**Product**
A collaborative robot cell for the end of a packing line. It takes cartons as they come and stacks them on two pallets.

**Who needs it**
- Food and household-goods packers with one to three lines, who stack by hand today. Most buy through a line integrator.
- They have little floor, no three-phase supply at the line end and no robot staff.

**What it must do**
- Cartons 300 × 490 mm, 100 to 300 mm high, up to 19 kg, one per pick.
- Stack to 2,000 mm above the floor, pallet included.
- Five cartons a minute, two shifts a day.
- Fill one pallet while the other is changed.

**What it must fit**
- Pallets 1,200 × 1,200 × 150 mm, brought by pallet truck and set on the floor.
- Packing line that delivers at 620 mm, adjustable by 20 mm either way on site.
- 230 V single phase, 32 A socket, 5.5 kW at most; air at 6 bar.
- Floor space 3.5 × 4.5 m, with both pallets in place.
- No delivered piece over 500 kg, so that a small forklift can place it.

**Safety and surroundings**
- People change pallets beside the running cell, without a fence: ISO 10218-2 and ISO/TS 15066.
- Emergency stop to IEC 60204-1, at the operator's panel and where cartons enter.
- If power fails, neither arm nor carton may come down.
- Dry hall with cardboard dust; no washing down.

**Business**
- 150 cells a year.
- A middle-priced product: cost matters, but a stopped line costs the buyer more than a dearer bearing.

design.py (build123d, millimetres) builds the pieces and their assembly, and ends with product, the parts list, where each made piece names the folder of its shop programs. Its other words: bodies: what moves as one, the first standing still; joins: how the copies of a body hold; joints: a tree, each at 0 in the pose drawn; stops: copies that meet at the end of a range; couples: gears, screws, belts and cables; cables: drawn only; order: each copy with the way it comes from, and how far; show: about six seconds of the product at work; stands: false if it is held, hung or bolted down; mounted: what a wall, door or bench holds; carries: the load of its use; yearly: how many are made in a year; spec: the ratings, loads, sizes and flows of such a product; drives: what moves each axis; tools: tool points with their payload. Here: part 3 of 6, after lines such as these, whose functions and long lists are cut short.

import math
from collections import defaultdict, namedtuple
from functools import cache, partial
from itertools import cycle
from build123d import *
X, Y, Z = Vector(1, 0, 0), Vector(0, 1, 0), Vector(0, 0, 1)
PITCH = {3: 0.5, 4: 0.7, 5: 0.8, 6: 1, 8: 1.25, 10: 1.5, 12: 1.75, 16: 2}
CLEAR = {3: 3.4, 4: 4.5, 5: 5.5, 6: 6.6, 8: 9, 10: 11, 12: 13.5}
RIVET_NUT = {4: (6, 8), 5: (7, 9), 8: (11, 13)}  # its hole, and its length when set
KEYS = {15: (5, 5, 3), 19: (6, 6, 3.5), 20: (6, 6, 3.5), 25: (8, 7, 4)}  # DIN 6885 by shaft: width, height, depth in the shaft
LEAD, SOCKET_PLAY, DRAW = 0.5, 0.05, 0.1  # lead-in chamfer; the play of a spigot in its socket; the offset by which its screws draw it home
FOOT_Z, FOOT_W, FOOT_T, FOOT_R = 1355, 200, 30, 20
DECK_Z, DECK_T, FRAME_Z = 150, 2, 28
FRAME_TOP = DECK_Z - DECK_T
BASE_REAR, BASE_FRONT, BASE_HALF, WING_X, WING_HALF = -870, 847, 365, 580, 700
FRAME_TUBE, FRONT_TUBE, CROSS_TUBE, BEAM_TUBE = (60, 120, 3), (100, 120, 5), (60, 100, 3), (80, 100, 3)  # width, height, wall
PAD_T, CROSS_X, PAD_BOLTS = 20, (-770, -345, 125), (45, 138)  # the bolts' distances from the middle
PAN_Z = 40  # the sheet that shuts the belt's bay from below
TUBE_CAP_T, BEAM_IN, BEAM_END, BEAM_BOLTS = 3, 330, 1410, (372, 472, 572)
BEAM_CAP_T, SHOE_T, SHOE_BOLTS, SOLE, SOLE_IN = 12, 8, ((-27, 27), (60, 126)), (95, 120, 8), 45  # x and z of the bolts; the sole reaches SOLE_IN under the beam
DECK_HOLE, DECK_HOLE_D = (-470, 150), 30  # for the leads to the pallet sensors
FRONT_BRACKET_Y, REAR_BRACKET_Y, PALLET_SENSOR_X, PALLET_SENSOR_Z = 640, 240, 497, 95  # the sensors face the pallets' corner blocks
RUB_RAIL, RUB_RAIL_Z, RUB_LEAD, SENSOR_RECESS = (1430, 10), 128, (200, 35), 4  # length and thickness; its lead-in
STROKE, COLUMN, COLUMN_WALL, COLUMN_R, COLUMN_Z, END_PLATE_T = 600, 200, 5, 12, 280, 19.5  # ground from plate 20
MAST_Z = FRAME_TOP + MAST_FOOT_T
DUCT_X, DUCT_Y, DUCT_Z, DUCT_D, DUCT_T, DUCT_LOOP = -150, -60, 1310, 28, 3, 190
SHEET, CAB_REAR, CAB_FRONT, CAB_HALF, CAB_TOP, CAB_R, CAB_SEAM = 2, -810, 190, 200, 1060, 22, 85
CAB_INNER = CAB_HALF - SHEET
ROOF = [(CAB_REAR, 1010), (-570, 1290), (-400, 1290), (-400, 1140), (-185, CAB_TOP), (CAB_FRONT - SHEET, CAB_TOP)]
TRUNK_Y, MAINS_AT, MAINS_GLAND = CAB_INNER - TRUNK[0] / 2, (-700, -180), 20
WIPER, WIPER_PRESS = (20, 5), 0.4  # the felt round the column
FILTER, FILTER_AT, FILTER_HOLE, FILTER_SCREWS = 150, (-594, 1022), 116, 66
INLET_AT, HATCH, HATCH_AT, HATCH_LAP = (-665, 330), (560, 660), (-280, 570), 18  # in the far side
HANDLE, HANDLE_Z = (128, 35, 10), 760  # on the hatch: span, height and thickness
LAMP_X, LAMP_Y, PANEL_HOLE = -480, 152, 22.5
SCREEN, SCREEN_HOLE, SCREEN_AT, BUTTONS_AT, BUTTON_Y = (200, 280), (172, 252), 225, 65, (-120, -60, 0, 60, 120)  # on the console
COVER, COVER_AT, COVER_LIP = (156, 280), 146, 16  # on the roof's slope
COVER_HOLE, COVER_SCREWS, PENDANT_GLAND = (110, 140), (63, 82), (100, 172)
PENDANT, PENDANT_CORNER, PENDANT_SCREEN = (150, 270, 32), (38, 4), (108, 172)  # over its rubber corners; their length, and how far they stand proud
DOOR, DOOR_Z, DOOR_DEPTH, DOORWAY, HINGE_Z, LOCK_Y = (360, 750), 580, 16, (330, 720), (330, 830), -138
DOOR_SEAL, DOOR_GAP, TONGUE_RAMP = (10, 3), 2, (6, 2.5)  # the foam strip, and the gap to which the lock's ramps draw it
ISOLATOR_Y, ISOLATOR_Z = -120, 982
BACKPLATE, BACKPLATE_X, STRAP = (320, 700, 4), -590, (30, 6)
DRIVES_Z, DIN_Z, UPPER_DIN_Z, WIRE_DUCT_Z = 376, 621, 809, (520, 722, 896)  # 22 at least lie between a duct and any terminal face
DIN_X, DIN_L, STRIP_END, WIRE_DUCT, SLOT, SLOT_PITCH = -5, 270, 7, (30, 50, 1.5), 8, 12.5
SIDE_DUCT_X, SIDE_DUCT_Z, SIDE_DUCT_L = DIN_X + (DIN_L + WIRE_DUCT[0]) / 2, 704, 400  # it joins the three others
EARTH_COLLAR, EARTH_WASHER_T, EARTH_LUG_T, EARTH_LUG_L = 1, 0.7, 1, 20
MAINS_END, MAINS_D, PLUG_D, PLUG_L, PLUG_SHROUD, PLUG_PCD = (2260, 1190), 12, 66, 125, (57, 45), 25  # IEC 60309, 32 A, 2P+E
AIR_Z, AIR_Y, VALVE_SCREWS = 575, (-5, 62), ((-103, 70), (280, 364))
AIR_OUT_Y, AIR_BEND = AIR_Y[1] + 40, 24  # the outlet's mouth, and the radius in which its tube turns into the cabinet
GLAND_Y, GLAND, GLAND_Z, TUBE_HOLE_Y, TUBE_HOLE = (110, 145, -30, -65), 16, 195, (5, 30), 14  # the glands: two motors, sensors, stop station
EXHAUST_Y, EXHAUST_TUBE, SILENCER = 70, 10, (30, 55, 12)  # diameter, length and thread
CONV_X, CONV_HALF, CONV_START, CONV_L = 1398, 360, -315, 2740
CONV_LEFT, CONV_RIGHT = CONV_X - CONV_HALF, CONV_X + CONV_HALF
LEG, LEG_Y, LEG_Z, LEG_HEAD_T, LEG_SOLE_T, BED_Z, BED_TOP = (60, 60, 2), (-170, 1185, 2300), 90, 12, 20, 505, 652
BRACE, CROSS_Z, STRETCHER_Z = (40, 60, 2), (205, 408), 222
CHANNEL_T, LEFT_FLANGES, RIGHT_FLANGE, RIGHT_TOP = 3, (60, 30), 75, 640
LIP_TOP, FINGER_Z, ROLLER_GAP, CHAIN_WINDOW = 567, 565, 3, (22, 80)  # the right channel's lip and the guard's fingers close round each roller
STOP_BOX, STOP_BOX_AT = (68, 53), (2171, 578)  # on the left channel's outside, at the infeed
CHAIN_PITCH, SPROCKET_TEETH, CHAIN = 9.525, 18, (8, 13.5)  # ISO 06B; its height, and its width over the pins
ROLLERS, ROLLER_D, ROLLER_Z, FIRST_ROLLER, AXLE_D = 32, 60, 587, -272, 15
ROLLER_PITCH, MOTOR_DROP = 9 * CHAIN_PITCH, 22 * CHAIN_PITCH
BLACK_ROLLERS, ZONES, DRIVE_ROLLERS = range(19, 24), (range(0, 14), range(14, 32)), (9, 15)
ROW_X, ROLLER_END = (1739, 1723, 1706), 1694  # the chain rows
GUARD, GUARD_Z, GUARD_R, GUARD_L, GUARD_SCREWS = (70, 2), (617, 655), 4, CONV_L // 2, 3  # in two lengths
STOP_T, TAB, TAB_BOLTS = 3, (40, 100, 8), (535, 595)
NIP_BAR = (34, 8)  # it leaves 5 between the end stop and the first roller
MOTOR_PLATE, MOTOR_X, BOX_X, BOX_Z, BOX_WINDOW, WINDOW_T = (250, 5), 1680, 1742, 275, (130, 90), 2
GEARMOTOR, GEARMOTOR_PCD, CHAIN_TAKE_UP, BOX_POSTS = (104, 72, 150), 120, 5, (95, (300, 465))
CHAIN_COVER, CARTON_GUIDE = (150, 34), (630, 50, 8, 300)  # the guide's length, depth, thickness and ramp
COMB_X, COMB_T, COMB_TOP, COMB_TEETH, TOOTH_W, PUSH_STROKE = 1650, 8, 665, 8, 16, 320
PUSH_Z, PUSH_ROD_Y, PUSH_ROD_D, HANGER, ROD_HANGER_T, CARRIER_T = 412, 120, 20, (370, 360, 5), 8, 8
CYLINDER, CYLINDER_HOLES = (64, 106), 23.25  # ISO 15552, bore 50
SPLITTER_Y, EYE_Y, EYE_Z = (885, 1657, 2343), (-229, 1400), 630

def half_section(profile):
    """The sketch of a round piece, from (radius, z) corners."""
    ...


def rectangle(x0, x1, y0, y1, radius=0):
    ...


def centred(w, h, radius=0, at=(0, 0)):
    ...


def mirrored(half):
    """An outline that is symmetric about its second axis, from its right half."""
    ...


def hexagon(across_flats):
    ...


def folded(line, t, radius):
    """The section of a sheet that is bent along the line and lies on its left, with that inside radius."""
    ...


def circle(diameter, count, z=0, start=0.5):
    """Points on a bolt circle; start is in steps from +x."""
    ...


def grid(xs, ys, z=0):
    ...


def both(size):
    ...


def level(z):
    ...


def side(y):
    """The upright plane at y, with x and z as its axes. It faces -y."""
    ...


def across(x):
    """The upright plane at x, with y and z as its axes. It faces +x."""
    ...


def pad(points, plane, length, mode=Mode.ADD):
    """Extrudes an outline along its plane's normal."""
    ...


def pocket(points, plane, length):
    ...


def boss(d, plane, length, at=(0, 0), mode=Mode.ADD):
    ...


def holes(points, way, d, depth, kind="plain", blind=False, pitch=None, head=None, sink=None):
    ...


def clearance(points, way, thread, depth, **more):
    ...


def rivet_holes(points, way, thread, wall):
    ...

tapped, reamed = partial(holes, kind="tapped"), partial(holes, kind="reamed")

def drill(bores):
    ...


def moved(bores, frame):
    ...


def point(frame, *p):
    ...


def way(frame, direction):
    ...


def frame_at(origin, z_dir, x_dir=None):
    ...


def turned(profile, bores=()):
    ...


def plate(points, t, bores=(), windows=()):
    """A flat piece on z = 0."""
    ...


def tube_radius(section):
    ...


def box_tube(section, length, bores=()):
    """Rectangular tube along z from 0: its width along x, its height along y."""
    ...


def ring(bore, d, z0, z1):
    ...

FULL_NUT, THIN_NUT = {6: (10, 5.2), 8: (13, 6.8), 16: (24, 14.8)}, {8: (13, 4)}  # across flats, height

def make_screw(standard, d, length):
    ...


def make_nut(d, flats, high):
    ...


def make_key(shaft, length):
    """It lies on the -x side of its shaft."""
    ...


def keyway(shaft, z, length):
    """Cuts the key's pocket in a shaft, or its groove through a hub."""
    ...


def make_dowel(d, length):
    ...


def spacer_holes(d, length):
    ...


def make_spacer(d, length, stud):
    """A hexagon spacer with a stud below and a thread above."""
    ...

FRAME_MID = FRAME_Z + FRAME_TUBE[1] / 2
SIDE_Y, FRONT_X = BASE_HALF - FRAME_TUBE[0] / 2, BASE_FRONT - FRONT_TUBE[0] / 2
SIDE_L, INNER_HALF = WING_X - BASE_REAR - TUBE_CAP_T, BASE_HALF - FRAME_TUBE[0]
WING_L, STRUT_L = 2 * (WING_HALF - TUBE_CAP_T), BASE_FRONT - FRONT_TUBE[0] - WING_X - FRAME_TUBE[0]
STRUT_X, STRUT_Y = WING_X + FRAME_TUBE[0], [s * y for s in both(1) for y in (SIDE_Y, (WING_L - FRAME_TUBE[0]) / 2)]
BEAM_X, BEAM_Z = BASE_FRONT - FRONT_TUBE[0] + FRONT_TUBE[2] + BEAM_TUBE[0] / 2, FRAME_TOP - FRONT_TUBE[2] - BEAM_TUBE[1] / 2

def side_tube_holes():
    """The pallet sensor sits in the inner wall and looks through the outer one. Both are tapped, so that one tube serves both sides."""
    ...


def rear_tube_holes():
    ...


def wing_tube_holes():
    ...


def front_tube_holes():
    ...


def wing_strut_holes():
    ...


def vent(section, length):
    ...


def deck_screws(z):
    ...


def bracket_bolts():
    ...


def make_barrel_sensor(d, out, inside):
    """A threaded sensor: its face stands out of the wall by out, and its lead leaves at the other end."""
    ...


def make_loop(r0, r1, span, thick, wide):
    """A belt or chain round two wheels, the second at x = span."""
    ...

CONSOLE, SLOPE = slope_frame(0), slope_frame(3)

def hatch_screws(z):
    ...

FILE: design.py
def make_column_wiper():
    w, t = WIPER
    bore = COLUMN - 2 * WIPER_PRESS
    return plate(centred(bore + 2 * w, bore + 2 * w, COLUMN_R + w), t, windows=[centred(bore, bore, COLUMN_R - WIPER_PRESS)])


def handle_screws(z):
    return grid([HATCH_AT[0] + x for x in both(HANDLE[0] / 2)], [HANDLE_Z], z)


def make_side_hatch():
    """It hangs by two keyholes on its top screws, which are only loosened."""
    top, r = max(y for _, y, _ in hatch_screws(0)), CLEAR[4] / 2
    keyhole = mirrored([(5, -16, 3), (5, -6, 1.5), (r, -6, 1), (r, r, 2)])
    return plate(centred(*(size + 2 * HATCH_LAP for size in HATCH), 8, HATCH_AT), SHEET,
                 clearance([p for p in hatch_screws(SHEET) if p[1] < top], -Z, 4, SHEET) + clearance(handle_screws(SHEET), -Z, 5, SHEET),
                 [[(x + u, y + v, corner) for u, v, corner in keyhole] for x, y, _ in hatch_screws(0) if y == top])


def handle_holes():
    return tapped(grid(both(HANDLE[0] / 2), [0]), Z, 5, 12, blind=True)


def make_hatch_handle():
    span, high, t = HANDLE
    half = (span + t) / 2
    with BuildPart() as part:
        pad(folded([(half, 0), (half, high), (-half, high), (-half, 0)], t, t / 2), side(t / 2), t)
        drill(handle_holes())
    return part.part


def air_screws(x):
    return [(x, sum(AIR_Y) / 2, AIR_Z + z) for z in both(38)]


def valve_screws(x):
    return [(x, y, z) for y in VALVE_SCREWS[0] for z in VALVE_SCREWS[1]]


def air_tube_holes():
    return [(CAB_FRONT, AIR_OUT_Y + AIR_BEND, AIR_Z), *((CAB_FRONT, y, GLAND_Z) for y in TUBE_HOLE_Y)]


def cabinet_front_nuts():
    return rivet_holes(air_screws(CAB_FRONT), -X, 4, SHEET)


def make_cabinet_front():
    with BuildPart() as part:
        pad(folded([(CAB_SEAM, -CAB_HALF), (CAB_FRONT, -CAB_HALF), (CAB_FRONT, CAB_HALF), (CAB_SEAM, CAB_HALF)], SHEET, CAB_R - SHEET), level(DECK_Z), CAB_TOP - DECK_Z)
        drill(cabinet_front_nuts() + clearance(valve_screws(CAB_FRONT), -X, 6, SHEET) + holes(air_tube_holes(), -X, TUBE_HOLE, SHEET)
              + holes(grid([CAB_FRONT], [*GLAND_Y, EXHAUST_Y], GLAND_Z), -X, GLAND + 0.5, SHEET))
    return part.part


def screen_screws(z):
    return grid([SCREEN_AT + x for x in both(SCREEN[0] / 2 - 7)], both(SCREEN[1] / 2 - 7), z)


def cover_screws(z):
    return grid([COVER_AT + x for x in both(COVER_SCREWS[0])], both(COVER_SCREWS[1]), z)


def cabinet_roof_nuts():
    return moved(rivet_holes(screen_screws(0), -Z, 4, SHEET), CONSOLE) + moved(rivet_holes(cover_screws(0), -Z, 4, SHEET), SLOPE)


def make_cabinet_roof():
    nose = CAB_FRONT - SHEET
    with BuildPart() as part:
        pad(folded(ROOF[::-1], SHEET, SHEET), side(CAB_INNER), 2 * CAB_INNER)
        pad(rectangle(CAB_REAR - 50, nose, *both(CAB_INNER), CAB_R - SHEET), level(DECK_Z), FOOT_Z, Mode.INTERSECT)
        pocket(centred(COLUMN + 8, COLUMN + 8, COLUMN_R + 2), level(CAB_TOP - SHEET), SHEET)
        pocket(centred(*SCREEN_HOLE, 3, (SCREEN_AT, 0)), Plane(CONSOLE).offset(-SHEET), SHEET)
        pocket(centred(*COVER_HOLE, 10, (COVER_AT, 0)), Plane(SLOPE).offset(-SHEET), SHEET)
        drill(cabinet_roof_nuts() + moved(holes(grid([BUTTONS_AT], BUTTON_Y), -Z, PANEL_HOLE, SHEET), CONSOLE) + moved(holes([(*PENDANT_GLAND, 0)], -Z, GLAND + 0.5, SHEET), SLOPE)
              + holes(grid([LAMP_X], both(LAMP_Y), ROOF[1][1]), -Z, PANEL_HOLE, SHEET) + holes([(DUCT_X, DUCT_Y, CAB_TOP)], -Z, DUCT_D + 12, SHEET))
    return part.part


def make_service_cover():
    """Its three lips make a tray for the teach pendant."""
    (upper, lower), half = (COVER_AT + x for x in both(COVER[0] / 2)), COVER[1] / 2
    with BuildPart() as part:
        pad(folded([(upper, 0), (lower, 0), (lower, COVER_LIP)], SHEET, SHEET), side(half - 3 * SHEET), COVER[1] - 6 * SHEET)
        pad(folded([(-half, COVER_LIP), (-half, 0), (half, 0), (half, COVER_LIP)], SHEET, SHEET), across(upper), COVER[0] - 3 * SHEET)
        drill(clearance(cover_screws(SHEET), -Z, 4, SHEET))
    return part.part


def make_cabinet_rear():
    """It lies flat here, with y and z of the cabinet as its axes."""
    return plate(rectangle(*both(CAB_INNER), DECK_Z, ROOF[0][1] - SHEET), SHEET, holes([(ISOLATOR_Y, ISOLATOR_Z, SHEET)], -Z, PANEL_HOLE, SHEET), [centred(*DOORWAY, 6, (0, DOOR_Z))])


def make_door():
    """A tray whose outer face lies at z = 0."""
    w, high, rim = DOOR[0] / 2, DOOR[1] / 2, DOOR_DEPTH - DOOR_GAP
    with BuildPart() as part:
        pad(folded([(-w, rim), (-w, 0), (w, 0), (w, rim)], SHEET, SHEET), side(high - 2 * SHEET), 2 * high - 4 * SHEET)
        pad(folded([(-high, rim), (-high, 0), (high, 0), (high, rim)], SHEET, SHEET), across(2 * SHEET - w), 2 * w - 4 * SHEET)
        drill(holes([(LOCK_Y, 0, 0)], Z, PANEL_HOLE, SHEET))
    return part.part


def make_door_seal():
    w, t = DOOR_SEAL
    return plate(centred(*(size + 6 for size in DOOR), 5), t, windows=[centred(*(size + 6 - 2 * w for size in DOOR))])


HINGE_AT = (CAB_REAR - DOOR_DEPTH + 4, DOOR[0] / 2 + 8)


def make_hinge_pin_leaf():
    with BuildPart() as part:
        boss(12, level(-30), 30)
        boss(6, Plane.XY, 22)
        pad(rectangle(0, CAB_REAR - HINGE_AT[0], -3, 3), level(-30), 30)
    return part.part


def make_hinge_socket_leaf():
    with BuildPart() as part:
        boss(12, Plane.XY, 30)
        pad(rectangle(0, 6, -8, 0), Plane.XY, 30)
        boss(6.1, Plane.XY, 24, mode=Mode.SUBTRACT)
    return part.part


def make_lock():
    return turned([(6.05, -DOOR_DEPTH - SHEET), (11, -DOOR_DEPTH - SHEET), (11, 0), (14, 0), (14, 4, -1), (8.05, 4), (8.05, 0), (6.05, 0)])


TONGUE_Z = -DOOR_DEPTH - SHEET - 4


def lock_spindle_holes():
    return tapped([(0, 0, TONGUE_Z + 0.5)], Z, 5, 9, blind=True)


def make_lock_spindle():
    with BuildPart() as part:
        boss(16, Plane.XY, 3)
        boss(12, level(TONGUE_Z + 4), -TONGUE_Z - 4)
        pad(centred(7.5, 7.5), level(TONGUE_Z + 0.5), 3.5)
        pocket(centred(10, 3), level(1), 2)
        drill(lock_spindle_holes())
    return part.part


def make_lock_tongue():
    with BuildPart() as part:
        pad(rectangle(-10, 42, -9, 9, 6), level(TONGUE_Z), 4)
        pocket(centred(7.6, 7.6), level(TONGUE_Z), 4)
        for s in both(1):
            pocket([(s * 9, TONGUE_Z + 4), (s * (9 - TONGUE_RAMP[0]), TONGUE_Z + 4), (s * 9, TONGUE_Z + 4 - TONGUE_RAMP[1])], across(14), 28)
    return part.part


def make_panel_device(head, behind):
    """A 22 mm panel device: the corners of its head, and its threaded body behind the panel."""
    return turned([(0, -behind), (11, -behind), (11, 0), *head, (0, head[-1][1])])


def make_lamp_dome():
    return turned([(0, 22), (31, 22), (31, 27), (20, 36, 12), (0, 38)])


def make_grommet(hole, bore, t):
    """It lines a hole in a sheet whose outer face lies at z = 0."""
    r = hole / 2
    return turned([(bore / 2, 2), (r + 3, 2, 1), (r + 3, 0), (r, 0), (r, -t), (r + 0.6, -t), (r - 0.5, -t - 2), (bore / 2, -t - 2)])


def make_weld_stud():
    return turned([(0, 0), (3.75, 0), (3.75, EARTH_COLLAR), (3, EARTH_COLLAR), (3, 10, -0.5), (0, 10)])


def make_earth_lug():
    with BuildPart() as part:
        boss(12, Plane.XY, EARTH_LUG_T)
        pad(rectangle(-EARTH_LUG_L, 0, -3, 3), Plane.XY, EARTH_LUG_T)
        boss(5.5, across(-EARTH_LUG_L), 9, (0, 2.75))
        boss(6.4, Plane.XY, EARTH_LUG_T, mode=Mode.SUBTRACT)
    return part.part


def make_mains_plug():
    r, end = PLUG_SHROUD[0] / 2, PLUG_L + PLUG_SHROUD[1]
    with BuildPart() as part:
        revolve(half_section([(0, 0), (17, 0, 3), (17, 25), (PLUG_D / 2, 60, 20), (PLUG_D / 2, PLUG_L, 1), (r, PLUG_L), (r, end), (r - 3, end), (r - 3, PLUG_L), (0, PLUG_L)]), Axis.Z)
        for d, (x, y, z) in zip((8, 6, 6), circle(PLUG_PCD, 3, PLUG_L)):
            boss(d, level(z), PLUG_SHROUD[1] - 1, (x, y))
    return part.part

def make_gland(d):
    r, bore = d / 2, 5 * d / 16
    with BuildPart() as part:
        pad(hexagon(round(1.2 * d)), Plane.XY, 3.5)
        revolve(half_section([(bore, -8), (r, -8), (r, 0), (r - 0.4, 0), (r - 0.4, 5.5), (r + 2.6, 5.5), (r + 2.6, d + 3), (r - 0.4, d + 9), (bore, d + 9)]), Axis.Z)
        boss(2 * bore, Plane.XY, 4, mode=Mode.SUBTRACT)
    return part.part


def make_filter(deep):
    """A louvred filter, with or without a fan behind it."""
    with BuildPart() as part:
        pad(centred(FILTER, FILTER, 5), Plane.XY, 9)
        pad(centred(FILTER_HOLE - 2, FILTER_HOLE - 2, 5), level(-deep), deep)
        for k in range(-4, 5):
            pocket(centred(FILTER_HOLE - 8, 7, 0, (0, 12 * k)), level(3), 6)
        boss(FILTER_HOLE - 10, level(-deep), deep + 3, mode=Mode.SUBTRACT)
        drill(clearance(grid(both(FILTER_SCREWS), both(FILTER_SCREWS), 9), -Z, 4, 9, head=(8.5, 3)))
    return part.part


def make_touchscreen():
    with BuildPart() as part:
        pad(centred(*SCREEN, 6, (SCREEN_AT, 0)), Plane.XY, 6)
        pad(centred(SCREEN_HOLE[0] - 2, SCREEN_HOLE[1] - 2, 4, (SCREEN_AT, 0)), level(-36), 36)
        pocket(centred(SCREEN[0] - 50, SCREEN[1] - 50, 0, (SCREEN_AT, 0)), level(5), 1)
        drill(clearance(screen_screws(6), -Z, 4, 6))
    return part.part


def make_teach_pendant():
    """It lies on its four rubber corners. The screen is sunk in its face, between two ribbed grips."""
    (high, wide, thick), (corner, proud) = PENDANT, PENDANT_CORNER
    face, grip = thick - proud, (wide / 2 - proud + PENDANT_SCREEN[1] / 2) / 2
    with BuildPart() as part:
        for x, y, _ in grid(both((high - corner) / 2), both((wide - corner) / 2)):
            pad(centred(corner, corner, 12, (x, y)), Plane.XY, thick)
        chamfer(part.edges().filter_by(Plane.XY), 3)
        pad(centred(high - 2 * proud, face - proud, 5, (0, thick / 2)), side(wide / 2 - corner / 2), wide - corner)
        pad(centred(wide - 2 * proud, face - proud, 5, (0, thick / 2)), across(corner / 2 - high / 2), high - corner)
        pocket(centred(*PENDANT_SCREEN, 3), level(face - 2), 2)
        for x, y, _ in grid(range(-28, 29, 14), both(grip)):
            pad(centred(7, 28, 3, (x, y)), level(face), 3)
    return part.part


def make_air_unit():
    """Filter-regulator and lubricator on one bracket. z points away from the cabinet, and y up."""
    left, right = AIR_Y
    with BuildPart() as part:
        pad(centred(16, 92, 3, ((left + right) / 2, 0)), Plane.XY, 3)
        pad(rectangle(left - 32, right + 26, -13, 13), level(3), 44)
        for x in AIR_Y:
            pad(centred(48, 50, 4, (x, 0)), level(3), 48)
            with Locations(Plane((x, -25, 27), z_dir=-Y)):
                add(turned([(0, 0), (21, 0), (21, 96, 16), (6, 96), (6, 112), (0, 112)]))
        boss(40, level(51), 14, (left, 0))  # gauge
        boss(18, side(45), 20, (right, 27))
        drill(clearance([(y, z - AIR_Z, 3) for _, y, z in air_screws(0)], -Z, 4, 3) + air_unit_holes())
    return part.part


def air_unit_holes():
    """Inlet, outlet, and the seat of the regulator's bonnet."""
    return [h for p, inward in (((AIR_Y[0] - 32, 0, 27), X), ((AIR_Y[1] + 26, 0, 27), -X), ((AIR_Y[0], 25, 27), -Y)) for h in tapped([p], inward, 16, 10, blind=True, pitch=1.5)]


def make_air_knob():
    return turned([(0, -9), (8, -9), (8, 0), (22, 0), (22, 16), (15, 22), (15, 28), (18, 28), (17, 68, 3), (0, 68)])


def make_air_coupling(long, tube):
    return turned([(3.5, -9), (8, -9), (8, 0), (13, 0), (13, long, -2), (tube / 2, long), (tube / 2, 0), (3.5, 0)])


def make_exhaust_silencer():
    d, long, thread = SILENCER
    r, socket = GLAND / 2, EXHAUST_TUBE / 2
    return turned([(socket, -thread), (r, -thread), (r, 0), (d / 2, 0), (d / 2, long, 3), (0, long), (0, 0), (socket, 0)])


def valve_block_holes():
    return tapped(valve_screws(CAB_FRONT - SHEET), -X, 6, 12, blind=True)


def make_valve_block():
    (left, right), (low, high) = VALVE_SCREWS
    with BuildPart() as part:
        pad(rectangle(left - 10, right + 10, low - 10, high + 10, 3), across(CAB_FRONT - SHEET - 22), 22)
        for k in range(3):
            pad(centred(32, 124, 3, (left + 40 + 46 * k, (low + high) / 2)), across(CAB_FRONT - SHEET - 58), 36)
        drill(valve_block_holes())
    return part.part


# The backplate lies flat here: x is the cabinet's -y, y is height, and z points at the door.
GEAR = {  # name: what it is, width, height, depth, place, grams; the controller hangs on the plate's back
    "Robot controller": ("robot controller with motion CPU, safety I/O and bus master, 24 V 60 W", 240, 90, 120, (0, 820), 3000),
    "Arm supply": ("fan-cooled power supply 230 V to 48 V 3 kW with braking shunt", 90, 210, 180, (-108, DRIVES_Z), 4000),
    "Lift drive": ("servo drive 230 V 1.5 kW with torque-off input and brake output", 70, 170, 170, (-18, DRIVES_Z), 1800),
    "Conveyor inverter": ("inverter 230 V 0.4 kW with torque-off input", 56, 140, 130, (58, DRIVES_Z), 700)}
SECOND_INVERTER = (122, DRIVES_Z)
DIN_GAP = {DIN_Z: 15, UPPER_DIN_Z: 1}  # the supplies need air at their sides
DIN_GEAR = {  # by rail: name, what it is, width, height, depth, grams
    DIN_Z: [("Arm breaker", "circuit breaker 60 V DC B63", 18, 84, 76, 120), ("Logic supply", "power supply 230 V to 48 V 3.3 A, short-circuit proof", 40, 125, 120, 600),
            ("Control supply", "power supply 230 V to 24 V 10 A, short-circuit proof", 63, 125, 120, 900), ("Terminals", "terminal blocks 4 mm2 with earth terminals", 60, 84, 76, 150)],
    UPPER_DIN_Z: [("Safety relay", "two-channel safety relay 24 V with monitored reset, PL d, three instant outputs and two that open 1 s later", 23, 99, 115, 180),
                  ("Contactor", "contactor 32 A, 4 poles with guided contacts, 24 V coil", 45, 85, 92, 350), ("First contactor", None, 45, 85, 92, 350),
                  ("Conveyor breaker", "circuit breaker 230 V C6", 18, 84, 76, 120), ("Lift breaker", "circuit breaker 230 V C10", 18, 84, 76, 120),
                  ("Supply breaker", "circuit breaker 230 V C16", 18, 84, 76, 120), ("Control breaker", "circuit breaker 230 V C4", 18, 84, 76, 120),
                  ("Breaker", "residual-current circuit breaker, 2 poles, 230 V C25, 30 mA type F", 36, 84, 76, 230)]}
SIDE_DUCT, UNDER_DUCTS = Pos(SIDE_DUCT_X, SIDE_DUCT_Z, 0) * Rot(0, 0, 90), WIRE_DUCT_Z[0] - 38


def ear_screws(high, at, z):
    return [(at[0], at[1] + y, z) for y in both(high / 2 + 8)]


def backplate_screws(z):
    return grid(both(BACKPLATE[0] / 2 - 12), [DOOR_Z + y for y in both(BACKPLATE[1] / 2 - 15)], z)


def strip_screws(long, z, frame=Location()):
    return [point(frame, x, 0, z) for x in both(long / 2 - STRIP_END)]


def backplate_threads():
    t = BACKPLATE[2]
    ears = [p for _, _, high, _, at, _ in GEAR.values() for p in ear_screws(high, at, t)] + ear_screws(GEAR["Conveyor inverter"][2], SECOND_INVERTER, t)
    strips = [p for height in (*DIN_GEAR, *WIRE_DUCT_Z) for p in strip_screws(DIN_L, t, Pos(DIN_X, height, 0))]
    return tapped(ears + strips + strip_screws(SIDE_DUCT_L, t, SIDE_DUCT), -Z, 4, t)


def make_backplate():
    return plate(centred(*BACKPLATE[:2], 5, (0, DOOR_Z)), BACKPLATE[2], backplate_threads() + clearance(backplate_screws(BACKPLATE[2]), -Z, 6, BACKPLATE[2]))


def backplate_strap_holes():
    return tapped(grid(both(BACKPLATE[0] / 2 - 12), [0], STRAP[1]), -Z, 6, STRAP[1])


def make_backplate_strap():
    return plate(centred(2 * CAB_INNER, STRAP[0]), STRAP[1], backplate_strap_holes())


def make_gear_box(w, high, deep):
    with BuildPart() as part:
        pad(centred(w, high, 2), Plane.XY, deep)
        pad(centred(w - 10, high + 30, 3), Plane.XY, 2)
        pocket(centred(w - 20, 18, 0, (0, 20 - high / 2)), level(deep - 8), 8)  # its row of sockets
        drill(clearance(ear_screws(high, (0, 0), 2), -Z, 4, 2))
    return part.part


def make_mounting_rail():
    """Top-hat rail 35 x 7.5, EN 60715."""
    with BuildPart() as part:
        pad(mirrored([(13.5, 0), (13.5, 6.5), (17.5, 6.5), (17.5, 7.5), (12.5, 7.5), (12.5, 1)]), across(-DIN_L / 2), DIN_L)
        drill(clearance(strip_screws(DIN_L, 1), -Z, 4, 1))
    return part.part


def make_rail_device(w, high, deep):
    """Its leads go in through the top and bottom faces."""
    with BuildPart() as part:
        pad(mirrored([(17.5, 7.5), (17.5, 6.5), (16.9, 6.5), (18, 3), (high / 2, 3), (high / 2, deep - 24), (high / 2 - 19, deep - 24), (high / 2 - 19, deep)]), across(-w / 2), w)
    return part.part


def make_wire_duct(long, junctions=()):
    """Its fingers are broken out where another duct joins it. Its cover is left off"""
    w, deep, t = WIRE_DUCT
    count = int((long / 2 - SLOT) / SLOT_PITCH)
    with BuildPart() as part:
        pad(mirrored([(w / 2, 0), (w / 2, deep), (w / 2 - t, deep), (w / 2 - t, 2)]), across(-long / 2), long)
        for x in junctions:
            pocket(centred(w, w, 0, (x, w / 2)), level(2), deep)
        with BuildSketch(level(12)):
            with Locations(*((k * SLOT_PITCH, 0) for k in range(-count, count + 1) if all(abs(k * SLOT_PITCH - x) > w / 2 + SLOT for x in junctions))):
                Rectangle(SLOT, 2 * w)
        extrude(amount=deep, mode=Mode.SUBTRACT)
        drill(clearance(strip_screws(long, 2), -Z, 4, 2))
    return part.part


# ================================================================ conveyor
LEG_X = (CONV_LEFT + LEG[0] / 2, CONV_RIGHT - LEG[0] / 2)
LEG_L, CROSS_L = BED_Z - LEG_Z - LEG_HEAD_T - LEG_SOLE_T, 2 * (CONV_HALF - LEG[0])
ROLLER_Y = [FIRST_ROLLER + k * ROLLER_PITCH for k in range(ROLLERS)]
LEFT_WEB, RIGHT_WEB = CONV_LEFT + LEFT_FLANGES[0], CONV_RIGHT - CHANNEL_T  # their inner faces
LEG_BOLT, HANG_IN = 8, 30  # from the leg's middle, outward; the bolts under the right channel, from its web
SPROCKET_R = CHAIN_PITCH / math.sin(math.pi / SPROCKET_TEETH) / 2 - CHAIN[0] / 2
PUSH_Y = (ROLLER_Y[0] + ROLLER_Y[COMB_TEETH]) / 2
TOOTH_Y = [y + ROLLER_PITCH / 2 for y in ROLLER_Y[:COMB_TEETH]]
GUARD_Y = [FIRST_ROLLER + (7 * k + 0.5) * ROLLER_PITCH for k in range(GUARD_SCREWS)]  # between the rollers
GUARD_SHIFTS = range(0, CONV_L, GUARD_L)


def stretcher_l(k):
    return LEG_Y[k + 1] - LEG_Y[k] - LEG[1]


def make_leg(): return box_tube(LEG, LEG_L, vent(LEG, LEG_L))
def make_cross_brace(): return box_tube(BRACE, CROSS_L, vent(BRACE, CROSS_L))
def make_long_stretcher(): return box_tube(BRACE, stretcher_l(0), vent(BRACE, stretcher_l(0)))
def make_short_stretcher(): return box_tube(BRACE, stretcher_l(1), vent(BRACE, stretcher_l(1)))


def leg_head_holes():
    return tapped([(LEG_BOLT, 0, LEG_HEAD_T)], -Z, 10, LEG_HEAD_T)


def leg_sole_holes():
    return tapped([(0, 0, LEG_SOLE_T)], -Z, 16, LEG_SOLE_T)


def make_leg_head(): return plate(centred(*LEG[:2], tube_radius(LEG)), LEG_HEAD_T, leg_head_holes())
def make_leg_sole(): return plate(centred(*LEG[:2], tube_radius(LEG)), LEG_SOLE_T, leg_sole_holes())


def make_levelling_foot():
    with BuildPart() as part:
        revolve(half_section([(0, 0), (46, 0), (46, 7, 2), (18, 22), (8, 26), (8, LEG_Z + 45, -1), (0, LEG_Z + 45)]), Axis.Z)
        pad(hexagon(22), level(24), 12)
    return part.part


def leg_bolts(k, z):
    return grid([LEG_X[k] + (2 * k - 1) * LEG_BOLT], LEG_Y, z)


def roller_bolts(x):
    return [(x, y, ROLLER_Z) for y in ROLLER_Y]


def hanger_bolts(x):
    return [(x, PUSH_Y + y, BED_Z + 30) for y in both(HANGER[0] / 2 - 56)]


def plate_bolts(y, z):
    return grid([CONV_RIGHT - HANG_IN], [y + s for s in both(MOTOR_PLATE[0] / 2 - 24)], z)


def splitter_screws(y, x):
    return [(x, y, z) for z in (BED_Z + 30, GUARD_Z[0] - 14)]


def stop_box_screws(x):
    return [(x, STOP_BOX_AT[0], STOP_BOX_AT[1] + z) for z in both(STOP_BOX[0] / 2 - 10)]


def stop_box_holes():
    return tapped(stop_box_screws(LEFT_WEB - CHANNEL_T), -X, 4, 9, blind=True)


def make_stop_box():
    w, deep = STOP_BOX
    with BuildPart() as part:
        pad(centred(w, w, 6, STOP_BOX_AT), across(LEFT_WEB - CHANNEL_T - deep), deep)
        drill(stop_box_holes())
    return part.part


def left_channel_threads():
    return tapped([(LEFT_WEB, y, EYE_Z) for y in EYE_Y], -X, 18, CHANNEL_T, pitch=1)


def make_left_channel():
    line = [(CONV_LEFT, BED_Z), (LEFT_WEB, BED_Z), (LEFT_WEB, BED_TOP), (LEFT_WEB - LEFT_FLANGES[1], BED_TOP)]
    with BuildPart() as part:
        pad(folded(line, CHANNEL_T, CHANNEL_T), side(CONV_START + CONV_L), CONV_L)
        drill(clearance(roller_bolts(LEFT_WEB) + hanger_bolts(LEFT_WEB), -X, 8, CHANNEL_T) + clearance(leg_bolts(0, BED_Z), Z, 10, CHANNEL_T)
              + clearance(stop_box_screws(LEFT_WEB), -X, 4, CHANNEL_T) + left_channel_threads())
    return part.part


def right_channel_nuts():
    guard = [(CONV_RIGHT, y + shift, RIGHT_TOP - 10) for shift in GUARD_SHIFTS for y in GUARD_Y]
    return rivet_holes(guard + [p for y in SPLITTER_Y for p in splitter_screws(y, CONV_RIGHT)], -X, 4, CHANNEL_T)


def shelf_bolts(z):
    return grid([CONV_RIGHT - HANG_IN], [PUSH_Y + y for y in both(HANGER[0] / 2 - 56)], z)


def make_right_channel():
    """Its floor and lip shut the chains in from below. The two drive chains come up through windows."""
    lip = CONV_RIGHT - RIGHT_FLANGE
    line = [(lip, LIP_TOP), (lip, BED_Z), (CONV_RIGHT, BED_Z), (CONV_RIGHT, RIGHT_TOP)]
    hung = shelf_bolts(BED_Z) + [p for k in DRIVE_ROLLERS for p in plate_bolts(ROLLER_Y[k], BED_Z)]
    with BuildPart() as part:
        pad(folded(line, CHANNEL_T, CHANNEL_T), side(CONV_START + CONV_L), CONV_L)
        with BuildSketch(across(lip)):
            with Locations(*((y, ROLLER_Z) for y in ROLLER_Y)):
                Circle(ROLLER_D / 2 + ROLLER_GAP)
        extrude(amount=CHANNEL_T, dir=X, mode=Mode.SUBTRACT)
        for k in DRIVE_ROLLERS:
            pocket(centred(*CHAIN_WINDOW, 3, (ROW_X[2], ROLLER_Y[k])), level(BED_Z), CHANNEL_T)
        drill(clearance(roller_bolts(CONV_RIGHT), -X, 8, CHANNEL_T) + clearance(leg_bolts(1, BED_Z), Z, 10, CHANNEL_T) + clearance(hung, Z, 8, CHANNEL_T) + right_channel_nuts())
    return part.part


def make_channel_end():
    """It shuts the chains' tunnel at the infeed."""
    return plate(rectangle(CONV_RIGHT - RIGHT_FLANGE, CONV_RIGHT, BED_Z, GUARD_Z[1] - GUARD[1], 2 * CHANNEL_T), CHANNEL_T)


TAB_X = (LEFT_WEB - CHANNEL_T - TAB[0] / 2, RIGHT_WEB - TAB[0] / 2)


def channel_tab_holes():
    return tapped(grid([0], [z - sum(TAB_BOLTS) / 2 for z in TAB_BOLTS], TAB[2]), -Z, 8, TAB[2])


def make_channel_tab():
    return plate(centred(*TAB[:2]), TAB[2], channel_tab_holes())


def make_end_stop():
    edge = rectangle(CONV_LEFT - 8, CONV_RIGHT, BED_Z, BED_TOP, 3)
    return plate(edge, STOP_T, clearance(grid(TAB_X, TAB_BOLTS, STOP_T), -Z, 8, STOP_T))


def make_nip_bar():
    return plate(rectangle(LEFT_WEB + 4, CONV_RIGHT - GUARD[0], ROLLER_Z - 12, ROLLER_Z - 12 + NIP_BAR[0], 3), NIP_BAR[1])


def chain_guard_holes():
    return clearance([(CONV_RIGHT + GUARD[1], y, RIGHT_TOP - 10) for y in GUARD_Y], -X, 4, GUARD[1])


def make_chain_guard():
    (w, t), (low, top) = GUARD, GUARD_Z
    outer = CONV_RIGHT + t
    with BuildPart() as part:
        pad(folded([(outer, low), (outer, top), (outer - w, top), (outer - w, low + 4)], t, GUARD_R), side(CONV_START + GUARD_L), GUARD_L)
        drill(chain_guard_holes())
    return part.part


def make_carton_guide():
    """It steers cartons past the parked comb. Its back, at x = 0, lies on the chain guard."""
    long, deep, t, ramp = CARTON_GUIDE
    return plate([(0, 0), (0, long), (-deep, long - ramp, 40), (-deep, 0, 5)], t)


def make_finger_strip():
    """Spot-welded inside the guard, its fingers reach down between the rollers."""
    r = ROLLER_D / 2 + ROLLER_GAP
    with BuildPart() as part:
        pad(rectangle(CONV_START, CONV_START + CONV_L, FINGER_Z, GUARD_Z[1] - 10), Plane.XY, GUARD[1])
        with BuildSketch():
            with Locations(*((y, ROLLER_Z - r) for y in ROLLER_Y)):
                SlotOverall(4 * r, 2 * r, rotation=90)
        extrude(amount=GUARD[1], mode=Mode.SUBTRACT)
    return part.part


def axle_holes():
    return tapped([(0, 0, LEFT_WEB)], Z, 8, 16, blind=True) + tapped([(0, 0, RIGHT_WEB)], -Z, 8, 16, blind=True)


def make_roller_axle():
    """Rollers lie along their own z, which is the conveyor's x. The axle carries the inner rings of the two bearings."""
    r = AXLE_D / 2
    return turned([(0, LEFT_WEB), (r, LEFT_WEB), (r, LEFT_WEB + 8), (r + 6, LEFT_WEB + 8), (r + 6, LEFT_WEB + 19), (r, LEFT_WEB + 19), (r, ROLLER_END - 19), (r + 6, ROLLER_END - 19),
                   (r + 6, ROLLER_END - 8), (r, ROLLER_END - 8), (r, RIGHT_WEB), (0, RIGHT_WEB)], axle_holes())


def sprocket_corners(hub, x):
    """A sprocket is drawn to the circle on which its chain lies, without teeth"""
    return [(hub, x - 3), (SPROCKET_R, x - 3), (SPROCKET_R, x + 3), (hub, x + 3)]


def make_roller(rows):
    r, bore, race, start, end = ROLLER_D / 2, AXLE_D / 2 + 1, AXLE_D / 2 + 6.05, LEFT_WEB + 4, ROW_X[0] + 6
    wheels = [corner for x in ROW_X[:rows][::-1] for corner in sprocket_corners(16, x)]
    return turned([(bore, start), (r, start, 2), (r, ROLLER_END, 2), (16, ROLLER_END), *wheels, (16, end), (bore, end), (bore, ROLLER_END - 7.9), (race, ROLLER_END - 7.9), (race, ROLLER_END - 22),
                   (r - 1.5, ROLLER_END - 22), (r - 1.5, start + 18), (race, start + 18), (race, start + 3.9), (bore, start + 3.9)])


def make_chain(span):
    return make_loop(SPROCKET_R, SPROCKET_R, span, *CHAIN)


MOTOR_Z, SPROCKET_KEY = ROLLER_Z - MOTOR_DROP, (ROW_X[2] - MOTOR_X - 2, 18)


def gearmotor_screws(x):
    return [(x, y, MOTOR_Z + z) for y, z, _ in circle(GEARMOTOR_PCD, 4)]


def box_posts(x):
    return [(x, y, z) for y in both(BOX_POSTS[0]) for z in BOX_POSTS[1]]


def motor_plate_threads():
    t = MOTOR_PLATE[1]
    return tapped(box_posts(MOTOR_X + t), -X, 5, t)


def make_motor_plate():
    """It hangs under the right channel by two ears, between which the chain goes up. Its lip shuts the chain box from below, and its slots tension the chain."""
    w, t = MOTOR_PLATE
    with BuildPart() as part:
        pad(folded([(CONV_RIGHT - 8, BED_Z), (MOTOR_X, BED_Z), (MOTOR_X, BOX_Z), (BOX_X - SHEET - 1, BOX_Z)], t, t), side(w / 2), w)
        pocket(rectangle(*both(w / 2 - 48), BED_Z - 24, BED_Z + 10, 5), across(MOTOR_X), 100)
        for d, y, z in (*((CLEAR[8], y, z) for _, y, z in gearmotor_screws(0)), (42, 0, MOTOR_Z)):
            pocket(centred(d, d + 2 * CHAIN_TAKE_UP, d / 2, (y, z)), across(MOTOR_X), t)
        drill(motor_plate_threads() + clearance(plate_bolts(0, BED_Z), -Z, 8, t))
    return part.part


def make_chain_cover():
    """It shuts the cut-out between the motor plate's ears, so that no finger reaches the chain from behind."""
    return plate(centred(*CHAIN_COVER), SHEET)


def make_chain_box():
    half, back = MOTOR_PLATE[0] / 2 + SHEET + 1, MOTOR_X - 10
    with BuildPart() as part:
        pad(folded([(back, -half), (BOX_X, -half), (BOX_X, half), (back, half)], SHEET, SHEET), level(BOX_Z - 5), BED_Z - BOX_Z - 2)
        pocket(centred(*BOX_WINDOW, 5, (0, MOTOR_Z + 8)), across(BOX_X - SHEET), SHEET)
        drill(clearance(box_posts(BOX_X), -X, 5, SHEET))
    return part.part


def make_box_window():
    return plate(centred(BOX_WINDOW[0] + 20, BOX_WINDOW[1] + 20, 5), WINDOW_T)


def gearmotor_holes():
    return tapped(circle(GEARMOTOR_PCD, 4), -Z, 8, 14, blind=True)


def make_gearmotor():
    w, gearbox, motor = GEARMOTOR
    with BuildPart() as part:
        pad(centred(w, w, 6), level(-gearbox), gearbox)
        revolve(half_section([(0, 3), (20, 3), (20, 0), (w / 2 - 2, 0), (w / 2 - 2, -gearbox - motor, 8), (0, -gearbox - motor)]), Axis.Z)
        pad(rectangle(40, w / 2 + 28, -30, 30, 4), level(-gearbox - 85), 70)  # terminal box
        boss(15.1, level(-40), 43, mode=Mode.SUBTRACT)
        drill(gearmotor_holes())
    return part.part


def make_gearmotor_shaft():
    with BuildPart() as part:
        boss(15, level(-40), 86)
        pocket(rectangle(6.5, 9, -9, 9), level(20), 26)
        keyway(15, *SPROCKET_KEY)
    return part.part


def motor_sprocket_holes():
    return tapped([(14, 0, ROW_X[2] - MOTOR_X + 12)], -X, 5, 7.5)


def make_motor_sprocket():
    x = ROW_X[2] - MOTOR_X
    with BuildPart() as part:
        revolve(half_section([(7.51, x - 3), *sprocket_corners(14, x)[1:], (14, x + 18), (7.51, x + 18)]), Axis.Z)
        keyway(15, x - 3, 21)
        drill(motor_sprocket_holes())
    return part.part


# The pusher: a comb between the rollers, on a carrier that runs on two rods under them.
HANGER_FACE, COMB_SCREW_Z, BUSH = BOX_X + 12, BED_Z + 27, (32, 80, 54, 8)


def rod_ends(x):
    return [(x, PUSH_Y + y, PUSH_Z) for y in both(PUSH_ROD_Y)]


def cylinder_screws(x):
    return [(x, PUSH_Y + y, PUSH_Z + z) for y in both(CYLINDER_HOLES) for z in both(CYLINDER_HOLES)]


def flat_points(points, z):
    """Points of an upright plate along the conveyor, for the plate lying flat."""
    return [(y, height, z) for _, y, height in points]


def rod_hanger_threads():
    return tapped(flat_points(hanger_bolts(0), ROD_HANGER_T), -Z, 8, ROD_HANGER_T)


def make_rod_hanger():
    (w, low, _), t = HANGER, ROD_HANGER_T
    return plate(rectangle(PUSH_Y - w / 2, PUSH_Y + w / 2, low, BED_Z + 46, 8), t, rod_hanger_threads() + clearance(flat_points(rod_ends(0), t), -Z, 8, t))


def make_cylinder_hanger():
    w, low, t = HANGER
    with BuildPart() as part:
        pad(folded([(HANGER_FACE, low), (HANGER_FACE, BED_Z), (CONV_RIGHT - HANG_IN - 15, BED_Z)], t, t), side(PUSH_Y + w / 2), w)
        drill(clearance(shelf_bolts(BED_Z), -Z, 8, t) + clearance(rod_ends(HANGER_FACE) + cylinder_screws(HANGER_FACE), -X, 8, t) + holes([(HANGER_FACE, PUSH_Y, PUSH_Z)], -X, 41, t))
    return part.part


ROD_SPAN = (LEFT_WEB + ROD_HANGER_T, HANGER_FACE - HANGER[2])


def guide_rod_holes():
    return tapped([(0, 0, ROD_SPAN[0])], Z, 8, 16, blind=True) + tapped([(0, 0, ROD_SPAN[1])], -Z, 8, 16, blind=True)


def make_guide_rod():
    r = PUSH_ROD_D / 2 - 0.015
    return turned([(0, ROD_SPAN[0]), (r, ROD_SPAN[0], -1), (r, ROD_SPAN[1], -1), (0, ROD_SPAN[1])], guide_rod_holes())


def bush_screws(z):
    return circle(BUSH[2] - 11, 4, z)


def make_linear_bush():
    d, long, flange, t = BUSH
    r = PUSH_ROD_D / 2
    return turned([(r, t - long), (d / 2, t - long, -LEAD), (d / 2, 0), (flange / 2, 0), (flange / 2, t), (r, t)], clearance(bush_screws(t), -Z, 5, t))


def comb_screws(x):
    return [(x, y, COMB_SCREW_Z) for y in TOOTH_Y]


def pusher_carrier_threads():
    t = CARRIER_T
    bushes = [(y + u, z + v, t) for _, y, z in rod_ends(0) for u, v, _ in bush_screws(0)]
    return tapped(bushes, -Z, 5, t) + tapped(flat_points(comb_screws(0), t), -Z, 6, t) + tapped([(PUSH_Y, PUSH_Z, t)], -Z, 16, t, pitch=1.5)


def make_pusher_carrier():
    arm, body, t = TOOTH_Y[-1] - PUSH_Y + 14, PUSH_ROD_Y + 36, CARRIER_T
    half = [(body, PUSH_Z - 36, 10), (body, COMB_SCREW_Z - 18, 20), (arm, COMB_SCREW_Z - 18, 4), (arm, COMB_SCREW_Z + 14, 4)]
    return plate([(PUSH_Y + y, z, r) for y, z, r in mirrored(half)], t, pusher_carrier_threads() + holes(flat_points(rod_ends(0), t), -Z, BUSH[0] + 0.5, t))


def pusher_comb_holes():
    return clearance(flat_points(comb_screws(0), COMB_T), -Z, 6, COMB_T)


def make_pusher_comb():
    root, tip = ROLLER_Z + ROLLER_D / 2 + 8, COMB_SCREW_Z - 12
    teeth = [corner for y in TOOTH_Y for corner in ((y - TOOTH_W / 2, root, 5), (y - TOOTH_W / 2, tip, 3), (y + TOOTH_W / 2, tip, 3), (y + TOOTH_W / 2, root, 5))]
    edge = [*teeth[1:-1], (TOOTH_Y[-1] + TOOTH_W / 2, COMB_TOP, 4), (TOOTH_Y[0] - TOOTH_W / 2, COMB_TOP, 4)]
    return plate(edge, COMB_T, pusher_comb_holes())


def cylinder_holes():
    return tapped(grid(both(CYLINDER_HOLES), both(CYLINDER_HOLES)), Z, 8, 16, blind=True)


def make_pusher_cylinder():
    """Its front face lies at z = 0, and the rod leaves toward -z."""
    w, long = CYLINDER[0], CYLINDER[1] + PUSH_STROKE
    with BuildPart() as part:
        pad(centred(w - 3, w - 3, 8), Plane.XY, long)
        for z in (0, long - 32):
            pad(centred(w, w, 6), level(z), 32)
        for s in both(1):
            pocket(centred(8, 6, 0, (s * (w / 2 - 2), 0)), level(32), long - 64)  # sensor slots
        boss(40, level(-20), 20)
        boss(20.06, level(-20), 60, mode=Mode.SUBTRACT)
        boss(50, level(40), PUSH_STROKE + 26, mode=Mode.SUBTRACT)
        drill(cylinder_holes())
    return part.part


ROD_TIP, ROD_THREAD = COMB_X + COMB_T + CARRIER_T - HANGER_FACE, 32


def make_pusher_piston():
    back = PUSH_STROKE + 40
    return turned([(0, ROD_TIP - ROD_THREAD), (8, ROD_TIP - ROD_THREAD, -1), (8, ROD_TIP), (10, ROD_TIP), (10, back), (24.97, back), (24.97, back + 26), (0, back + 26)])


def make_splitter_box():
    low, top = BED_Z + 22, GUARD_Z[0] - 4
    with BuildPart() as part:
        pad(rectangle(-15, 15, low, top, 3), across(0), 14)
        for k in (1, 2):
            boss(14, across(14), 6, (0, low + 7 + k * 24))
        drill(clearance(splitter_screws(0, 14), -X, 4, 14))
    return part.part


# ================================================================ pieces, copies and the order of assembly
GREY, BLACK, WHITE, YELLOW = "#b7bcc1 paint", "#1b1c1e paint", "#eceeee paint", "#f2c20c paint"
ALU, STEEL, SHEET_STEEL, STAINLESS = "aluminium 6061-T6", "mild steel S235", "steel DC01", "stainless steel 304"

pieces, makers, places = {}, {}, defaultdict(list)
bodies, joins, joints, couples, drives, stops, cables, mounted = defaultdict(list, frame=[]), [], [], [], [], [], [], []


def made(name, material, finish):
    folder = name.lower().replace(" ", "_")
    pieces[name], makers[name] = dict(folder=folder, material=material, finish=finish), globals()["make_" + folder]
    return name


def bought(name, what, maker, *sizes, bores=(), studs=(), **more):
    """studs: male threads as (diameter, pitch, from, to)."""
    threads = [dict(male=False, d=b.d, pitch=b.pitch, to=b.at + b.way * b.depth, **{"from": b.at}) for b in bores]
    threads += [dict(male=True, d=d, pitch=pitch, to=end, **{"from": start}) for d, pitch, start, end in studs]
    pieces[name], makers[name] = dict(bought=what, **more, **(dict(threads=threads) if threads else {})), partial(maker, *sizes)
    return name


def stud(d, z0, z1, pitch=None):
    return [(d, pitch or PITCH[d], (0, 0, z0), (0, 0, z1))]


def screw(standard, d, length):
    name = {"ISO4762": "Cap screw", "ISO7380": "Button screw", "ISO10642": "Countersunk screw", "ISO4017": "Bolt"}[standard]
    return bought(f"{name} M{d}x{length}", f"{standard} M{d}x{length}", make_screw, standard, d, length)


cap_screw, button_screw, sunk_screw, bolt = (partial(screw, standard) for standard in ("ISO4762", "ISO7380", "ISO10642", "ISO4017"))


def dowel(d, length):
    return bought(f"Dowel {d}x{length}", f"ISO2338 {d}x{length}", make_dowel, d, length)


def nut(d, thin=False):
    standard, flats, high = ("ISO4035", *THIN_NUT[d]) if thin else ("ISO4032", *FULL_NUT[d])
    return bought(f"{'Thin nut' if thin else 'Nut'} M{d}", f"{standard} M{d}", make_nut, d, flats, high)


def key(shaft, length):
    w, high, _ = KEYS[shaft]
    return bought(f"Key for {shaft}", f"parallel key {w} x {high} x {length}, DIN 6885 B", make_key, shaft, length, material="steel", finish="steel")


def spacer(d, length, stud_l):
    return bought(f"Spacer M{d}x{length}", f"hexagon spacer M{d} x {length}, male-female", make_spacer, d, length, stud_l, material="brass", finish="brass",
                  bores=spacer_holes(d, length), studs=stud(d, 0, -stud_l))


def where(copy):
    piece, number = copy.rsplit("-", 1)
    return places[piece][int(number) - 1]


def place(piece, at=Location(), body="frame"):
    places[piece].append(at)
    bodies[body].append(f"{piece}-{len(places[piece])}")
    return bodies[body][-1]


def join(how, first, *others):
    joins.extend([other, first, how] for other in others)


class Group:
    """Steps of assembly, for the whole or for something that is built aside."""

    def __init__(self, name=None):
        self.name, self.steps = name, []

    def put(self, copies, coming=None, travel=None, **more):
        self.steps.append({"put": list(copies), **({"from": coming, "travel": travel} if travel else {}), **more})
        return copies

    def fit(self, piece, at=Location(), body="frame", coming=None, travel=None, **more):
        return self.put([place(piece, at, body)], coming, travel, **more)[0]

    def fit_all(self, piece, ats, body="frame", coming=None, travel=None):
        return self.put([place(piece, at, body) for at in ats], coming, travel)

    def fasten(self, piece, frame, points, outward, body="frame", travel=80):
        """Screws at points of a frame, with their heads toward outward."""
        outward = way(frame, outward)
        return self.fit_all(piece, [frame_at(point(frame, p), outward) for p in points], body, outward, travel)

    def rivet(self, owner, frame, bores):
        """Sets a flush rivet nut in each rivet hole of a thin wall. The bulge that forms behind the wall is left off"""
        for d, (hole, long) in RIVET_NUT.items():
            for bore in moved([b for b in bores if b.d == hole], frame):
                piece = bought(f"Rivet nut M{d}", f"knurled steel rivet nut M{d}, small head, drawn as set", ring, d, hole, -long, 0, material="steel", finish="zinc steel", bores=tapped([(0, 0, 0)], -Z, d, long))
                join("crimp", owner, self.fit(piece, frame_at(bore.at, -bore.way), "frame", -bore.way, long + 5))

    def earth(self, owner, at, body="frame"):
        """An earth point of its own, on bare metal. Returns the last two places of its wire."""
        up, lug_z = way(at, Z), EARTH_COLLAR + EARTH_WASHER_T
        join("weld", owner, self.fit(bought("Earth stud", "weld stud M6 x 10, ISO 13918", make_weld_stud, material="steel", finish="copper", studs=stud(6, EARTH_COLLAR, 10)), at, body, up, 15))
        self.fit(bought("Earth washer", "serrated lock washer M6, DIN 6798", ring, 6.4, 11, EARTH_COLLAR, lug_z, material="spring steel", finish="zinc steel"), at, body, up, 15)
        self.fit(bought("Earth lug", "ring lug M6 for the earth wire, 2.5 mm2", make_earth_lug, material="copper", finish="zinc steel"), at * Pos(0, 0, lug_z), body, up, 15)
        self.fit(nut(6), at * Pos(0, 0, lug_z + EARTH_LUG_T), body, up, 15)
        return on(body, *((-EARTH_LUG_L - back, 0, lug_z + 2.75) for back in (24, 0)), frame=at)

    def take(self, group, coming=None, travel=None, **more):
        self.steps.append({"group": group.name, "steps": group.steps})
        self.put(["@" + group.name], coming, travel, **more)


def hinge(name, on, moves, frame, **more):
    joints.append(dict(name=name, type="hinge", on=on, moves=moves, at=frame.position, axis=way(frame, Z), **more))


def cable(d, finish, path, bend=None):
    """A lead along straights between (body, point) corners, bent round each."""
    bend, through = bend or 3.3 * d, []
    spots = [Vector(p) for _, p in path]
    ways = [(b - a).normalized() for a, b in zip(spots, spots[1:])]
    for (body, _), p, a, b in zip(path, spots, [ways[0], *ways], [*ways, ways[-1]]):
        back = bend * math.tan(math.acos(max(-1, min(1, a.dot(b)))) / 2)
        through += [[body, p - a * back, a], [body, p + b * back, b]] if back > 0.5 else [[body, p, b]]
    cables.append(dict(d=d, finish=finish, through=through))


def hose(d, finish, path):
    """A hose that swings freely through (body, point, direction) places."""
    cables.append(dict(d=d, finish=finish, through=[[body, Vector(p), Vector(heading).normalized()] for body, p, heading in path]))


def on(body, *points, frame=Location()):
    return [(body, point(frame, p)) for p in points]


cell = Group()


def lying(start, along):
    """The frame of a tube that runs level from start, with its y up."""
    return frame_at(start, along, Z.cross(along))


def ring_nut(d, flats):
    return bought(f"Ring nut M{d}", f"lock nut M{d} x 1.5", make_nut, d, flats, 5, material="PA6", finish="black plastic", bores=tapped([(0, 0, 0)], Z, d, 5, pitch=1.5))


def through_panel(g, piece, at, body="frame", d=22, flats=27):
    """A device that its own ring nut clamps to a sheet."""
    copy = g.fit(piece, at, body, way(at, Z), 60)
    g.fit(ring_nut(d, flats), at * Pos(0, 0, -SHEET - 5), body, way(at, -Z), 45)
    return copy


def grommet(hole, bore, t=SHEET):
    return bought(f"Grommet {hole}", f"rubber grommet for a hole of {hole}", make_grommet, hole, bore, t, material="rubber EPDM", finish="black rubber")


def barrel_sensor(name, what, d, out, inside):
    return bought(name, what, make_barrel_sensor, d, out, inside, material="brass", finish="nickel", grams=2 * d, studs=stud(d, out, -inside, 1))


def sensor_nut(d, flats):
    return bought(f"Sensor nut M{d}", f"lock nut M{d} x 1", make_nut, d, flats, 4, material="brass", finish="nickel", bores=tapped([(0, 0, 0)], Z, d, 4, pitch=1))


# ---------------------------------------------------------------- the base: one welded frame
sides = [cell.fit(made("Side tube", STEEL, BLACK), lying((BASE_REAR + TUBE_CAP_T, -SIDE_Y, FRAME_MID), X))]
rear = cell.fit(made("Rear tube", STEEL, BLACK), lying((BASE_REAR + TUBE_CAP_T + FRAME_TUBE[0] / 2, -INNER_HALF, FRAME_MID), Y), "frame", Y, 30)
crossers = cell.fit_all(made("Cross tube", STEEL, BLACK), [lying((x, -INNER_HALF, FRAME_Z + CROSS_TUBE[1] / 2), Y) for x in CROSS_X], "frame", Y, 30)

sides.append(cell.fit("Side tube", lying((BASE_REAR + TUBE_CAP_T, SIDE_Y, FRAME_MID), X), "frame", Y, 30))
wing = cell.fit(made("Wing tube", STEEL, BLACK), lying((WING_X + FRAME_TUBE[0] / 2, -WING_L / 2, FRAME_MID), Y), "frame", X, 30)
struts = cell.fit_all(made("Wing strut", STEEL, BLACK), [lying((STRUT_X, y, FRAME_MID), X) for y in STRUT_Y], "frame", X, 30)
front = cell.fit(made("Front tube", STEEL, BLACK), lying((FRONT_X, WING_HALF, FRAME_MID), -Y), "frame", X, 30)
for tube, s in zip(sides, both(1)):
    join("weld", tube, rear, wing, *crossers, cell.fit(made("Tube cap", STEEL, BLACK), lying((BASE_REAR, s * SIDE_Y, FRAME_MID), X), "frame", -X, 20))
    join("weld", tube, cell.fit(made("Rub rail", STEEL, BLACK), frame_at((WING_X - 10 - RUB_RAIL[0], s * BASE_HALF, RUB_RAIL_Z - s * RUB_RAIL[1] / 2), Z * s, X), "frame", Y * s, 20))  # stitched
    join("weld", wing, cell.fit("Tube cap", lying((WING_X + FRAME_TUBE[0] / 2, s * WING_L / 2, FRAME_MID), Y * s), "frame", Y * s, 20))
join("weld", wing, *struts)
join("weld", front, *struts)
join("weld", cell.fit(made("Belt pan", SHEET_STEEL, BLACK), Pos(0, 0, PAN_Z), "frame", Z, 120), *sides, *crossers[1:])  # stitched
for tube, x in zip(crossers, CROSS_X):
    join("weld", tube, cell.fit(made("Mounting pad", STEEL, BLACK), Pos(x, 0, FRAME_TOP - PAD_T), "frame", Z, 40))
for tubes, bores in ((sides, side_tube_holes()), ([rear], rear_tube_holes()), ([wing], wing_tube_holes()), (struts, wing_strut_holes()), ([front], front_tube_holes())):
    for tube in tubes:
        cell.rivet(tube, where(tube), bores)

for s in both(1):
    for at in (Pos(BASE_FRONT, s * FRONT_BRACKET_Y, 0), Pos(BASE_REAR + TUBE_CAP_T, s * REAR_BRACKET_Y, 0) * Rot(0, 0, 180)):
        mounted.append(cell.fit(made("Floor bracket", STEEL, BLACK), at, "frame", way(at, X), 30))
        cell.fasten(bolt(8, 20), at, bracket_bolts(), X, travel=30)
    beam, shoe = Group(f"beam {s + 3 >> 1}"), Group(f"beam foot {s + 3 >> 1}")
    join("weld", beam.fit(made("Guide beam", STEEL, YELLOW), lying((BEAM_X, s * BEAM_IN, BEAM_Z), Y * s)),
         beam.fit(made("Beam cap", STEEL, YELLOW), lying((BEAM_X, s * BEAM_END, BEAM_Z), Y * s), "frame", Y * s, 20))
    cell.take(beam, Y * s, WING_HALF - BEAM_IN + 20)
    for piece, x in ((nut(8, thin=True), BASE_FRONT), (bolt(8, 20), BEAM_X + BEAM_TUBE[0] / 2 + 20)):  # the bolts press the beam against the tube's far wall
        cell.fasten(piece, Location(), [(x, s * y, BEAM_Z) for y in BEAM_BOLTS], X, travel=30)
    at = Pos(BEAM_X, s * BEAM_END, 0) * Rot(0, 0, 90 + 90 * s)
    sole = shoe.fit(made("Beam sole", STEEL, YELLOW), at)
    upright = shoe.fit(made("Beam shoe", STEEL, YELLOW), at * frame_at((0, -BEAM_CAP_T, 0), -Y, X), "frame", Z, 20)
    join("weld", sole, upright)
    join("weld", shoe.fit(made("Beam gusset", STEEL, YELLOW), at * frame_at((-SHOE_T / 2, -BEAM_CAP_T, SOLE[2]), X, Y), "frame", Z - Y * s, 30), sole, upright)
    cell.take(shoe, Y * s, 90)
    cell.fasten(bolt(8, 20), where(upright), grid(*SHOE_BOLTS, SHOE_T), Z, travel=30)
    at = frame_at((PALLET_SENSOR_X, s * INNER_HALF, PALLET_SENSOR_Z), Y * s)
    cell.fit(barrel_sensor("Pallet sensor", "diffuse photo sensor M18 x 1, 24 V, 100 mm", 18, FRAME_TUBE[0] - SENSOR_RECESS, 14), at, "frame", -Y * s, 70)
    cell.fit(sensor_nut(18, 24), at * frame_at((0, 0, 0), -Z), "frame", -Y * s, 25)
cover = Group("deck")
cover.fit(made("Deck", STAINLESS, "stainless steel"), Pos(0, 0, FRAME_TOP))
through_panel(cover, bought("Mains gland", f"GLAND M{MAINS_GLAND}", make_gland, MAINS_GLAND, finish="black plastic"), frame_at((*MAINS_AT, FRAME_TOP), -Z), d=MAINS_GLAND, flats=MAINS_GLAND + 4)
cell.take(cover, Z, 50)
cell.fasten(button_screw(5, 12), Location(), deck_screws(DECK_Z), Z, travel=20)
cell.fit_all(grommet(DECK_HOLE_D, 22), [Pos(DECK_HOLE[0], y, DECK_Z) for y in both(DECK_HOLE[1])], "frame", Z, 20)

# ---------------------------------------------------------------- the lift
# The load turns the screw back with 2.4 Nm. The screw's own brake holds 8 Nm without the belt, and closes as soon as its encoder and the servo's disagree.
lift, MAST = Group("lift"), Pos(0, 0, MAST_Z)
mast_foot = lift.fit(made("Mast foot", STEEL, BLACK), Pos(0, 0, FRAME_TOP))
